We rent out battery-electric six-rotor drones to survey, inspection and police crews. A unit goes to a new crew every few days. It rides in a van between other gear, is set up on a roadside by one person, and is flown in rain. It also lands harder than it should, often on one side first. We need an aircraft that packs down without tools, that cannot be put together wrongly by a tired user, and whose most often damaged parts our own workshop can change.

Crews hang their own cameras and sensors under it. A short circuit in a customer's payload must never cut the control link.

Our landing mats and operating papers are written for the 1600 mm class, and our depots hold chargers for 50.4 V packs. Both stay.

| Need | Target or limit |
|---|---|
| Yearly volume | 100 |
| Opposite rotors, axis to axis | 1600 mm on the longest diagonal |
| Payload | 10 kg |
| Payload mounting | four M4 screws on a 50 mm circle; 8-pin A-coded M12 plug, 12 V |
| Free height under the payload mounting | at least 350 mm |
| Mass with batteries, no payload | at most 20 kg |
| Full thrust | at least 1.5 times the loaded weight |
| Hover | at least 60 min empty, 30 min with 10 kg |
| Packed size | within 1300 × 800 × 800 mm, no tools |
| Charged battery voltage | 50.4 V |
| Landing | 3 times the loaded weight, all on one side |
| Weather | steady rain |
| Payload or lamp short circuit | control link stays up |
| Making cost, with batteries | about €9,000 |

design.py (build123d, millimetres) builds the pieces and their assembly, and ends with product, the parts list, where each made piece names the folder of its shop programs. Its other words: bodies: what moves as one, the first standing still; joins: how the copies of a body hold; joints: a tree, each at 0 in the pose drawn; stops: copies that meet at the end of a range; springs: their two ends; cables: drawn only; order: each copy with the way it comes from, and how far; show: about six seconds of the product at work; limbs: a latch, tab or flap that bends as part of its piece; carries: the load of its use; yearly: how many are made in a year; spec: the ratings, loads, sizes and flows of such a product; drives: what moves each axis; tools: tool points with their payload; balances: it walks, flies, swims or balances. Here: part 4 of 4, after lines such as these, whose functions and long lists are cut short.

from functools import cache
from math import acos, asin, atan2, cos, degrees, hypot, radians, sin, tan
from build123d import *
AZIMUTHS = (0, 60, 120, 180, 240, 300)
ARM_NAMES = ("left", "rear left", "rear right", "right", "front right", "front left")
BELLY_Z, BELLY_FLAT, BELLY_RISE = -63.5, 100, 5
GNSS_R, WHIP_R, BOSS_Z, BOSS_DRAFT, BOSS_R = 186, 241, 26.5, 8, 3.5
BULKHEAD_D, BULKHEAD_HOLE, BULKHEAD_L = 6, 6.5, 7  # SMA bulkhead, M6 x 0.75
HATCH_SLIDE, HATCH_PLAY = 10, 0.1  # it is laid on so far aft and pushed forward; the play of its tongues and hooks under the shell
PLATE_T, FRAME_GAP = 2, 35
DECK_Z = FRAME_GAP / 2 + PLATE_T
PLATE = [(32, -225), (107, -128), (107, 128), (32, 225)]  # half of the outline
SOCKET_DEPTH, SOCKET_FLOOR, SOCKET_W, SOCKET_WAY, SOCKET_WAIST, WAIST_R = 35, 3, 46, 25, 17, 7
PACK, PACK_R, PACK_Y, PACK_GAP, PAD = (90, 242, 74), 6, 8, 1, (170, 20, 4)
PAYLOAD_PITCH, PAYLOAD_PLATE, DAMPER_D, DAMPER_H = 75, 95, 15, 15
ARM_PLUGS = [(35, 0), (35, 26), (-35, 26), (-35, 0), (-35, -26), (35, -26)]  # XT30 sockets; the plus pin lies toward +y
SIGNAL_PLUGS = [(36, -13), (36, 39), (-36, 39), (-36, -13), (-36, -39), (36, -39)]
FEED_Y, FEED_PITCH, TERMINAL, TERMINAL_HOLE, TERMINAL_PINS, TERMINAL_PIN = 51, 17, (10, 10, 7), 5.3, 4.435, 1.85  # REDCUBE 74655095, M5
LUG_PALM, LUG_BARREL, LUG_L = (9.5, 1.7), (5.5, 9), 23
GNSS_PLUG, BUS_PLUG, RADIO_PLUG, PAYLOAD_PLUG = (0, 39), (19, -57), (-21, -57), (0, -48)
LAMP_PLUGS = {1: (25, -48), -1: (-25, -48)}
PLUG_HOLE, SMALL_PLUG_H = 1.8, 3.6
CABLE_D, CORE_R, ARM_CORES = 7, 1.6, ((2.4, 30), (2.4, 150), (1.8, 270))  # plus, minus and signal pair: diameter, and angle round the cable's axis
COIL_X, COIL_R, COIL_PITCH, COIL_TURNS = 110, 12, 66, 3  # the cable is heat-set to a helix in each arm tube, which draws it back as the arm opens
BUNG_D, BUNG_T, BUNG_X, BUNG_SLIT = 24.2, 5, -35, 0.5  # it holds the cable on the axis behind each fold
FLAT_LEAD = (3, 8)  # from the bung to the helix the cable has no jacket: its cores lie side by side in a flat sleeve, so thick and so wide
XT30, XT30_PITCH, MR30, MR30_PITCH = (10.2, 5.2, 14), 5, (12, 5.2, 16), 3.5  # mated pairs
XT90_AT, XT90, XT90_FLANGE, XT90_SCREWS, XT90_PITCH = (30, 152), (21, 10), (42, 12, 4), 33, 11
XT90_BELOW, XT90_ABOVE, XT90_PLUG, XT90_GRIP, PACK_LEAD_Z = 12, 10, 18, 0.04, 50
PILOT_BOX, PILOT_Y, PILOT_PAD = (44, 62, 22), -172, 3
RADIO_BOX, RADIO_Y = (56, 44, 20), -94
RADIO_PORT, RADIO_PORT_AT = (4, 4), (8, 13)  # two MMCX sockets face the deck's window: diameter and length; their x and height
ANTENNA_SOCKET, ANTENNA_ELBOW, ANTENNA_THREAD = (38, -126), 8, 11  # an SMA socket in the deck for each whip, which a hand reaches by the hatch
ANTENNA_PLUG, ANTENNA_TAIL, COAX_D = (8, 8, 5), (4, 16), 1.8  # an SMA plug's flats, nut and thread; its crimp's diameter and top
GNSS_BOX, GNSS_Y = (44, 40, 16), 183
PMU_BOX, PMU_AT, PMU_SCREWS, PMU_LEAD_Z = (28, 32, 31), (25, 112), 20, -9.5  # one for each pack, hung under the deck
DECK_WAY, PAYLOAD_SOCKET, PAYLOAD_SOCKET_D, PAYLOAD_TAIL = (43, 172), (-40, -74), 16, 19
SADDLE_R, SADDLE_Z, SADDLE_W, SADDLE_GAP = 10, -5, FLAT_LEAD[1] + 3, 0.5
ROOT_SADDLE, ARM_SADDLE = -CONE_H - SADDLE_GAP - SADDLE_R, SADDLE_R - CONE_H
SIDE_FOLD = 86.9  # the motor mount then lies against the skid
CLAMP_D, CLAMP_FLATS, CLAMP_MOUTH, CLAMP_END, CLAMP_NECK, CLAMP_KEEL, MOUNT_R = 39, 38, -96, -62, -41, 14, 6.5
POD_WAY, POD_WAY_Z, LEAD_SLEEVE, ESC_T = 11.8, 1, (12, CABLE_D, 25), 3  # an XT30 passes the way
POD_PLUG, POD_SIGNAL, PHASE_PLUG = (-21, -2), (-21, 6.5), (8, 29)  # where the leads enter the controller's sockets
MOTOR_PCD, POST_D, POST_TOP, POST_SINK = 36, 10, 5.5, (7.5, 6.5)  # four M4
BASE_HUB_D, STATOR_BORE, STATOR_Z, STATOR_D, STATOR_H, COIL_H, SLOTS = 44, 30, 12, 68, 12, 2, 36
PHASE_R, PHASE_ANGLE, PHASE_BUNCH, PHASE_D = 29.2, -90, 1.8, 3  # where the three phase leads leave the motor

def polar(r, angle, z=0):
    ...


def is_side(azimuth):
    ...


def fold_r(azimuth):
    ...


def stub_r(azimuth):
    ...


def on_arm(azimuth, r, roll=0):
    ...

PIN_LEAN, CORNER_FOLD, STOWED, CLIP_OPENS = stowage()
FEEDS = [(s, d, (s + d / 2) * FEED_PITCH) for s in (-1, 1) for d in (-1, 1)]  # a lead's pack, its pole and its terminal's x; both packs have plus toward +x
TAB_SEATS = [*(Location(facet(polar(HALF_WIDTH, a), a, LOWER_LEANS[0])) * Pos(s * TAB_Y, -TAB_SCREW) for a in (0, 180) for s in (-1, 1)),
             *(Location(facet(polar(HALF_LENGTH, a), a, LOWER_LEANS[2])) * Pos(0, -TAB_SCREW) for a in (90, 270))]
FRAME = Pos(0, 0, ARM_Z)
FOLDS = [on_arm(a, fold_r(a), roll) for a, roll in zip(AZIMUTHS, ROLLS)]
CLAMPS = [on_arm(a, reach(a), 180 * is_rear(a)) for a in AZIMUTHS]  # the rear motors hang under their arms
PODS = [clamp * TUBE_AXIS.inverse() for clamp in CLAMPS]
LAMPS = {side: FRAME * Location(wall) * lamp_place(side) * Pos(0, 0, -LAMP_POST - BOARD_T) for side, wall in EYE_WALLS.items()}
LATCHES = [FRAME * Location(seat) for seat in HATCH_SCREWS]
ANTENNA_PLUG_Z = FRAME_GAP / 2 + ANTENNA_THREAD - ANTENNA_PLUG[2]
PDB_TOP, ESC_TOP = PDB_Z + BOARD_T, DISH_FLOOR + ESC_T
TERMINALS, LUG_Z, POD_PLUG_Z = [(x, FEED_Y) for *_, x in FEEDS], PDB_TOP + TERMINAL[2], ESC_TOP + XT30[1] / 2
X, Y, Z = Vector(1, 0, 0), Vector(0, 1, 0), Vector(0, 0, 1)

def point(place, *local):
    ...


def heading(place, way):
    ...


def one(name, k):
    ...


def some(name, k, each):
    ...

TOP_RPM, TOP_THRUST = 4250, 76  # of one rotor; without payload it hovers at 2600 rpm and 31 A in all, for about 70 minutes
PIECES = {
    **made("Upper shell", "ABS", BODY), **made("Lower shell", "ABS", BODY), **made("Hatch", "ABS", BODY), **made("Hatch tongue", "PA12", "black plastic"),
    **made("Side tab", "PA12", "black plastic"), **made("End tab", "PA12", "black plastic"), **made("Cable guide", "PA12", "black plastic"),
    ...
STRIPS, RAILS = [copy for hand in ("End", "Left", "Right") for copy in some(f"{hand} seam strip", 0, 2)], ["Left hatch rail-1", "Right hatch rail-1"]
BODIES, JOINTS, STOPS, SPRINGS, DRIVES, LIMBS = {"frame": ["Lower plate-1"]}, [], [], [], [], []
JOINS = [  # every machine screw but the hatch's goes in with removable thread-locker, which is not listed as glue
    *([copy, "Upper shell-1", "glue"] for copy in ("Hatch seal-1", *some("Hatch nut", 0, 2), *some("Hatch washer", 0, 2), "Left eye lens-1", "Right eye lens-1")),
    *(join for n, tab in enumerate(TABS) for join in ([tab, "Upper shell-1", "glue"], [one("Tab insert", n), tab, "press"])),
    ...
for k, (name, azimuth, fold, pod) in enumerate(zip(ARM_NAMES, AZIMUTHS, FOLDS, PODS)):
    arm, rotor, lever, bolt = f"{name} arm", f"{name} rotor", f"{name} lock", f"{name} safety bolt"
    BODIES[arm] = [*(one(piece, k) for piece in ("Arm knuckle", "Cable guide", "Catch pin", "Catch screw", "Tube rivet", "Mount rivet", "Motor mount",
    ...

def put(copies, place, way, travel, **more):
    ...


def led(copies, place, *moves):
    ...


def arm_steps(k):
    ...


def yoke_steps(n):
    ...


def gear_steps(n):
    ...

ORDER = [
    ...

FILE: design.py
    {"group": "canopy", "steps": [
        {"put": ["Upper shell-1"]}, *(led(f"@eye {n + 1}", lamp, -8 * Z, -110 * Vector(*heading(lamp.inverse(), Z))) for n, lamp in enumerate(LAMPS.values())),
        put([*some("Satellite antenna", 0, 2), *some("Radio antenna", 0, 2)], FRAME, Z, 20), put(some("Antenna nut", 0, 4), FRAME, -Z, 35),
        *(put(f"@tab {n + 1}", FRAME * seat, -Z, 15) for n, seat in enumerate(TAB_SEATS)),
        put(some("Hatch nut", 0, 2), FRAME, -Z, 90), put(some("Hatch washer", 0, 2), LATCHES[0], Z, 10), put("Hatch seal-1", FRAME, Z, 55)]},
    put("@canopy", FRAME, Z, 70), *(put(one("Seam screw", n), FRAME * seat, Z, 15) for n, seat in enumerate(TAB_SEATS)),
    # the canopy's leads are plugged and freed through the battery opening
    *(led(plug, FRAME, 8 * Z, 25 * Y, 100 * Z) for plug in some("Antenna plug", 0, 2)),
    *gear_steps(0), *gear_steps(1), *(step for k in range(len(AZIMUTHS)) for step in arm_steps(k)), *yoke_steps(0), *yoke_steps(1),
    put(some("Battery", 0, 2), FRAME, Z, 110), {"put": some("Battery strap", 0, 2), "in_place": "threaded"}, put(some("Battery plug", 0, 2), FRAME, Z, 110),
    {"group": "hatch", "steps": [{"put": ["Hatch-1"]}, put([*some("Hatch tongue", 0, 2), *RAILS], FRAME, -Z, 50)]},
    led("@hatch", FRAME, HATCH_SLIDE * Y, 70 * Z), put(some("Hatch screw", 0, 2), LATCHES[0], Z, 20),
]


def lead(d, colour, *points):
    return {"d": d, "finish": f"{colour} rubber", "through": list(points)}


def via(place, spot, way, body="frame"):
    return [body, point(place, *spot), heading(place, Vector(way))]


def fixed(d, colour, *points):
    return lead(d, colour, *(via(FRAME, spot, way) for spot, way in points))


def through_deck(x, y):
    return [((x, y, z), Z) for z in (FRAME_GAP / 2 - 3, DECK_Z + 2)]


def arm_cables(k):
    """Plus, minus and the signal pair run in a round jacket, over the fold in a flat sleeve, and have a keyed plug at each end."""
    azimuth, arm, fold, clamp, pod = AZIMUTHS[k], f"{ARM_NAMES[k]} arm", FOLDS[k], CLAMPS[k], PODS[k]
    line, split_r, start_r, end_x = on_arm(azimuth, 0), fold_r(azimuth), stub_r(azimuth) + SOCKET_DEPTH, CLAMP_END + LEAD_SLEEVE[2]
    coil = [via(line, (split_r + COIL_X + n * COIL_PITCH / 4, *tuple(polar(COIL_R, 90 * n))[:2]),
                (COIL_PITCH / 6.28, *tuple(polar(COIL_R, 90 * n + 90))[:2]), arm) for n in range(4 * COIL_TURNS + 1)]
    flat_start, flat_end, crest = via(fold, (BUNG_X + BUNG_T, 0, 0), X), via(fold, (COIL_X - COIL_PITCH / 2, 0, 0), X, arm), SADDLE_Z + SADDLE_R + FLAT_LEAD[0] / 2
    cables = [lead(CABLE_D, "black", via(line, (start_r, 0, 0), X), flat_start),
              lead(FLAT_LEAD[0], "black", flat_start, via(fold, (ROOT_SADDLE, 0, crest), X), via(fold, (ARM_SADDLE, 0, crest), X, arm), flat_end),
              lead(CABLE_D, "black", flat_end, *coil, via(line, (split_r + COIL_X + (COIL_TURNS + 0.5) * COIL_PITCH, 0, 0), X, arm),
                   *(via(clamp, (x, 0, POD_WAY_Z), X, arm) for x in (CLAMP_END - 4, end_x)))]
    (x, y), top = ARM_PLUGS[k], PDB_TOP + XT30[2]
    on_board = [(x, y + XT30_PITCH / 2, top), (x, y - XT30_PITCH / 2, top), (*SIGNAL_PLUGS[k], PDB_TOP + SMALL_PLUG_H)]
    in_pod = [(POD_PLUG[0], POD_PLUG[1] + XT30_PITCH / 2), (POD_PLUG[0], POD_PLUG[1] - XT30_PITCH / 2), POD_SIGNAL]
    for (d, turn), colour, pin, socket in zip(ARM_CORES, ("red", "black", "grey"), on_board, in_pod):
        core, pin = Vector(0, *tuple(polar(CORE_R, turn))[:2]), (line.inverse() * FRAME * Pos(pin)).position
        toward = Vector(stub_r(azimuth) - pin.X, -pin.Y).normalized()
        cables += [lead(d, colour, via(line, pin, Z), via(line, pin + 8 * (toward + Z), toward), via(line, core + start_r * X, X)),
                   lead(d, colour, via(clamp, core + (end_x, 0, POD_WAY_Z), X, arm), via(pod, (*socket, POD_PLUG_Z), X, arm))]
    for n in (-1, 0, 1):  # the phase leads lie half-way round the dish, so the motor lifts far enough to pull their plug
        r, foot = PHASE_PLUG[1] + n * MR30_PITCH, polar(PHASE_R, PHASE_ANGLE) + polar(PHASE_BUNCH, 120 * -n)
        cables.append(lead(PHASE_D, "black", *(via(pod, foot + z * Z, -Z, arm) for z in (STATOR_Z - COIL_H, POST_TOP - 1)),
                           *(via(pod, polar(r, angle, POD_PLUG_Z), polar(1, angle + 90), arm) for angle in (PHASE_ANGLE + 20, -20, 30)),
                           via(pod, (PHASE_PLUG[0], r, POD_PLUG_Z), -X, arm)))
    return cables


def body_cables():
    small, (way_x, way_y), low = PDB_TOP + SMALL_PLUG_H, DECK_WAY, -FRAME_GAP / 2
    pmu_front, pmu_back, lug_z, cables = PMU_AT[1] - PMU_BOX[1] / 2, PMU_AT[1] + PMU_BOX[1] / 2, LUG_Z + LUG_BARREL[0] / 2, []
    for s, pole, x in FEEDS:  # pack to plug, socket to power module, power module to ring lug
        colour, pin = "red" if pole > 0 else "black", pole * XT90_PITCH / 2
        socket_x = s * XT90_AT[0] + pin
        cables += [fixed(5.3, colour, ((s * (PACK[0] + PACK_GAP) / 2 + pin, PACK_Y + PACK[1] / 2, DECK_Z + PAD[2] + PACK_LEAD_Z), Y),
                         ((socket_x, XT90_AT[1], DECK_Z + XT90_ABOVE + XT90_PLUG), -Z)),
                   fixed(5.3, colour, ((socket_x, XT90_AT[1], DECK_Z - XT90_BELOW), -Z), ((socket_x, pmu_back + 7, PMU_LEAD_Z), -Y),
                         ((socket_x, pmu_back, PMU_LEAD_Z), -Y)),
                   fixed(5.3, colour, ((s * PMU_AT[0] + pin, pmu_front, lug_z), -Y), ((x, FEED_Y + LUG_L - LUG_PALM[0] / 2, lug_z), -Y))]
    radio_y, radio_z, pilot_z = RADIO_Y + RADIO_BOX[1] / 2 - 4, low + RADIO_BOX[2], DECK_Z + PILOT_PAD + PILOT_BOX[2] / 2
    cables += [  # each power module feeds its own input of the flight controller
        fixed(3, "grey", ((s * (PMU_AT[0] + 10), pmu_front, PMU_LEAD_Z), -Y), ((s * 48, 60, PMU_LEAD_Z), -Y), ((s * 48, -85, PMU_LEAD_Z), -Y),
              ((s * 39, -125, PMU_LEAD_Z), -Y), ((s * (way_x + 1), 18 - way_y, -3), (0, -1, 0.5)), *through_deck(s * (way_x + 2), 3.5 - way_y),
              ((s * (PILOT_BOX[0] / 2 - 1), PILOT_Y + 14, pilot_z), -s * X)) for s in (-1, 1)]
    cables += [
        fixed(4, "grey", ((*GNSS_PLUG, small), Z), ((0, GNSS_PLUG[1] + 14, small + 14), Y), ((0, 145, 6), Y), ((8, way_y - 8, 2), (1, 1, 0)),
              ((26, way_y - 2, 1), X), *through_deck(way_x - 2, way_y - 2), ((GNSS_BOX[0] / 2, way_y - 2, DECK_Z + 14), -X)),
        fixed(4, "grey", ((*BUS_PLUG, small), Z), ((BUS_PLUG[0], BUS_PLUG[1] - 14, small + 14), -Y), ((22, -118, 8), -Y), ((way_x - 5, 18 - way_y, 1), -Y),
              *through_deck(way_x - 2, 2 - way_y), ((PILOT_BOX[0] / 2 - 1, 2 - way_y, pilot_z), -X)),
        fixed(3, "grey", ((*RADIO_PLUG, small), Z), ((*RADIO_PLUG, radio_z), Z), ((RADIO_PLUG[0], (RADIO_PLUG[1] + radio_y) / 2, radio_z + 10), -Y),
              ((RADIO_PLUG[0], radio_y, radio_z), -Z))]
    (x, y), tail = PAYLOAD_SOCKET, BELLY_Z + PAYLOAD_TAIL
    run = [((*PAYLOAD_PLUG, small), Z), ((-11, -50, small + 11), -X), ((-29, -52, small + 11), -X), ((x, y + 13, small + 11), -Y),
           ((x, y + 2, small), -Z), ((x, y + 2, tail), -Z)]
    for n, colour in enumerate(("red", "black", "grey")):  # the payload's 12 V, minus and serial pair
        cables.append(fixed(1.5, colour, *((Vector(spot) + polar(1, 120 * n), way) for spot, way in run)))
    cables.append(fixed(4, "blue", ((-RADIO_BOX[0] / 2, RADIO_Y - 10, -4), -X), ((x, RADIO_Y + 2, -3), Y), ((x, y - 2, low + 1), -Z),
                        ((x, y - 2, tail), -Z)))  # Ethernet, for its video
    for s, lamp in LAMPS.items():
        x, y = LAMP_PLUGS[s]
        for d, colour in ((-0.65, "red"), (0.65, "black")):  # the lamp's two cores, with a loop that lets the canopy lift clear before they are unplugged
            cables.append(fixed(1.2, colour, ((x + d, y, small), Z), ((x + d, y - 7, small + 7), -Y), ((s * 32 + d, -80, 5), -Y),
                                ((s * (way_x - 8) + d, 4 - way_y, 6), -Y), *through_deck(s * (way_x - 2) + d, -way_y - 3.5),
                                ((s * 34 + d, -160, 36), Y), ((s * 32 + d, -135, 62), Z), ((s * 38 + d, -155, 85), -Y)))
            cables[-1]["through"].append(via(lamp, (d, 0, -SMALL_PLUG_H), Z))
        stud = BOSS_Z - BULKHEAD_L + 1  # the antennas' coaxial leads
        outward, edge, (x, y) = polar(1, 270 + 30 * s), PLATE[1][0] - 4, ANTENNA_SOCKET
        port, elbow_z = Vector(s * RADIO_PORT_AT[0], RADIO_Y + RADIO_BOX[1] / 2 + RADIO_PORT[1], low + RADIO_PORT_AT[1]), (FRAME_GAP - ANTENNA_ELBOW) / 2
        cables += [  # to the top of the receiver, just behind the battery opening; from the radio to the deck; from the deck to a whip, in a loop
            fixed(COAX_D, "black", ((s * (GNSS_R - BULKHEAD_D / 2), 0, stud), -s * X), ((s * (edge + 14), 0, 24), -s * X), ((s * edge, 14, 26), Y),
                  ((s * edge, 110, 26), Y), ((s * 58, GNSS_Y - 6, 34), (-s, 0.5, 0.3)), ((s * 26, GNSS_Y - 8, 54), (-s, -0.4, 0)),
                  ((s * 12, GNSS_Y - 15, DECK_Z + GNSS_BOX[2]), -Z)),
            fixed(COAX_D, "black", (port, Y), ((port.X, port.Y + 9, (port.Z + elbow_z) / 2), Z), ((port.X, port.Y, elbow_z), -Y),
                  ((s * x, y + ANTENNA_ELBOW / 2, elbow_z), -Y)),
            fixed(COAX_D, "black", ((s * x, y, ANTENNA_PLUG_Z + ANTENNA_TAIL[1]), Z), ((s * (x + 20), y - 6, 80), s * X), ((s * (x + 38), y - 16, 45), -Z),
                  (polar(WHIP_R - 35, 270 + 30 * s, 24), outward), (polar(WHIP_R - BULKHEAD_D / 2, 270 + 30 * s, stud), outward))]
    return cables


# Supply rails
#   50.4 V (44.4 nominal): two fused 12S 20 Ah packs in parallel, each by an anti-spark XT90, its power module and 10 AWG to two M5 terminals of the
#     distribution board; 31 A in hover, 150 A peak. Each arm has its own 30 A fuse there
#   12 V 1 A: a step-down converter on the distribution board, behind its own fuse; feeds the radio (0.7 A) and nothing else
#   12 V 1.6 A: a second converter, behind its own fuse; feeds the payload socket by a 2 A fuse, and both lamp boards (0.04 A each) by a 0.25 A fuse
#   5 V 3 A, twice: each power module feeds one of the flight controller's two supply inputs by a lead of its own; the flight controller takes
#     whichever is good, and feeds the satellite receiver from a current-limited output
# Drives: each motor has its own 40 A sensorless controller in the pod, on three phase leads with an MR30; 25 A peak reaches it by 16 AWG and two XT30
#   Its throttle comes by the signal pair. There are no brakes or encoders: the controller brakes electrically and reads the rotor's angle from the phases
# Sensors: inertial sensors, barometers and compass in the flight controller, on the bus cable; two satellite antennas by coaxial lead to the receiver;
#   each pack's voltage and current from its power module; the payload has a serial line to the flight controller and Ethernet to the radio
# Stop: the guarded kill switch of the remote control, by radio, takes the throttle signal away, and each controller then cuts its motor;
#   if the radio link fails, the flight controller returns, lands and disarms by itself; pulling both XT90 plugs isolates the aircraft
# Ties bind the leads to the frame spacers, and plugs end them at the cased units; neither is drawn
CABLES = [*(cable for k in range(len(AZIMUTHS)) for cable in arm_cables(k)), *body_cables()]

SPIN = {f"{name} rotor": -1 if k % 2 else 1 for k, name in enumerate(ARM_NAMES)}  # neighbours turn against each other
SIDES, CORNERS = ({f"{name} fold": angle for name, a in zip(ARM_NAMES, AZIMUTHS) if is_side(a) == side}
                  for side, angle in ((True, SIDE_FOLD), (False, round(CORNER_FOLD, 2))))
BOLTS = {f"{name} safety bolt" for name in ARM_NAMES}


def folding(folds, seconds):
    """The steps that fold a set of arms: the safety bolts, then the levers and all else that the folds wait for, then the arms."""
    ready = {name: place for joint in JOINTS if joint["name"] in folds for name, place in joint["after"].items()}
    return [{"move": {name: place for name, place in ready.items() if name in BOLTS}, "seconds": 0.1},
            {"move": {name: place for name, place in ready.items() if name not in BOLTS}, "seconds": 0.3}, {"move": folds, "seconds": seconds}]


FOLDING = [*folding(CORNERS, 1), *folding(SIDES, 0.6)]  # the side levers stay shut while the front arms swing over them
SHOW = [
    *FOLDING, *({**step, "move": dict.fromkeys(step["move"], 0)} for step in reversed(FOLDING)),
    {"move": {rotor: 180 * way for rotor, way in SPIN.items()}, "seconds": 0.6},
    {"move": {rotor: 1800 * way for rotor, way in SPIN.items()}, "seconds": 2.6, "steady": True}]

product = {
    "name": "Long-endurance industrial hexacopter, 1600 mm",
    "yearly": 100,
    "pieces": PIECES, "bodies": BODIES, "joins": JOINS, "joints": JOINTS, "stops": STOPS, "springs": SPRINGS, "limbs": LIMBS, "drives": DRIVES,
    "tools": [{"on": "Payload plate-1", "at": point(FRAME, 0, 0, BELLY_Z - DAMPER_H - PLATE_T), "payload_kg": 10}],
    "balances": True,  # it flies
    "cables": CABLES, "order": ORDER,
    "show": SHOW,
    "carries": [{"on": ["Payload plate-1"], "newtons": 100}],
    "spec": {"grams": 15000, "volts": 50.4,  # the mass is an estimate, with batteries and without payload
             "loads": [{"on": one("Motor base", k), "newtons": TOP_THRUST, "way": [0, 0, 1]} for k in (0, 5)]},  # full thrust, on a side and on a corner arm
}
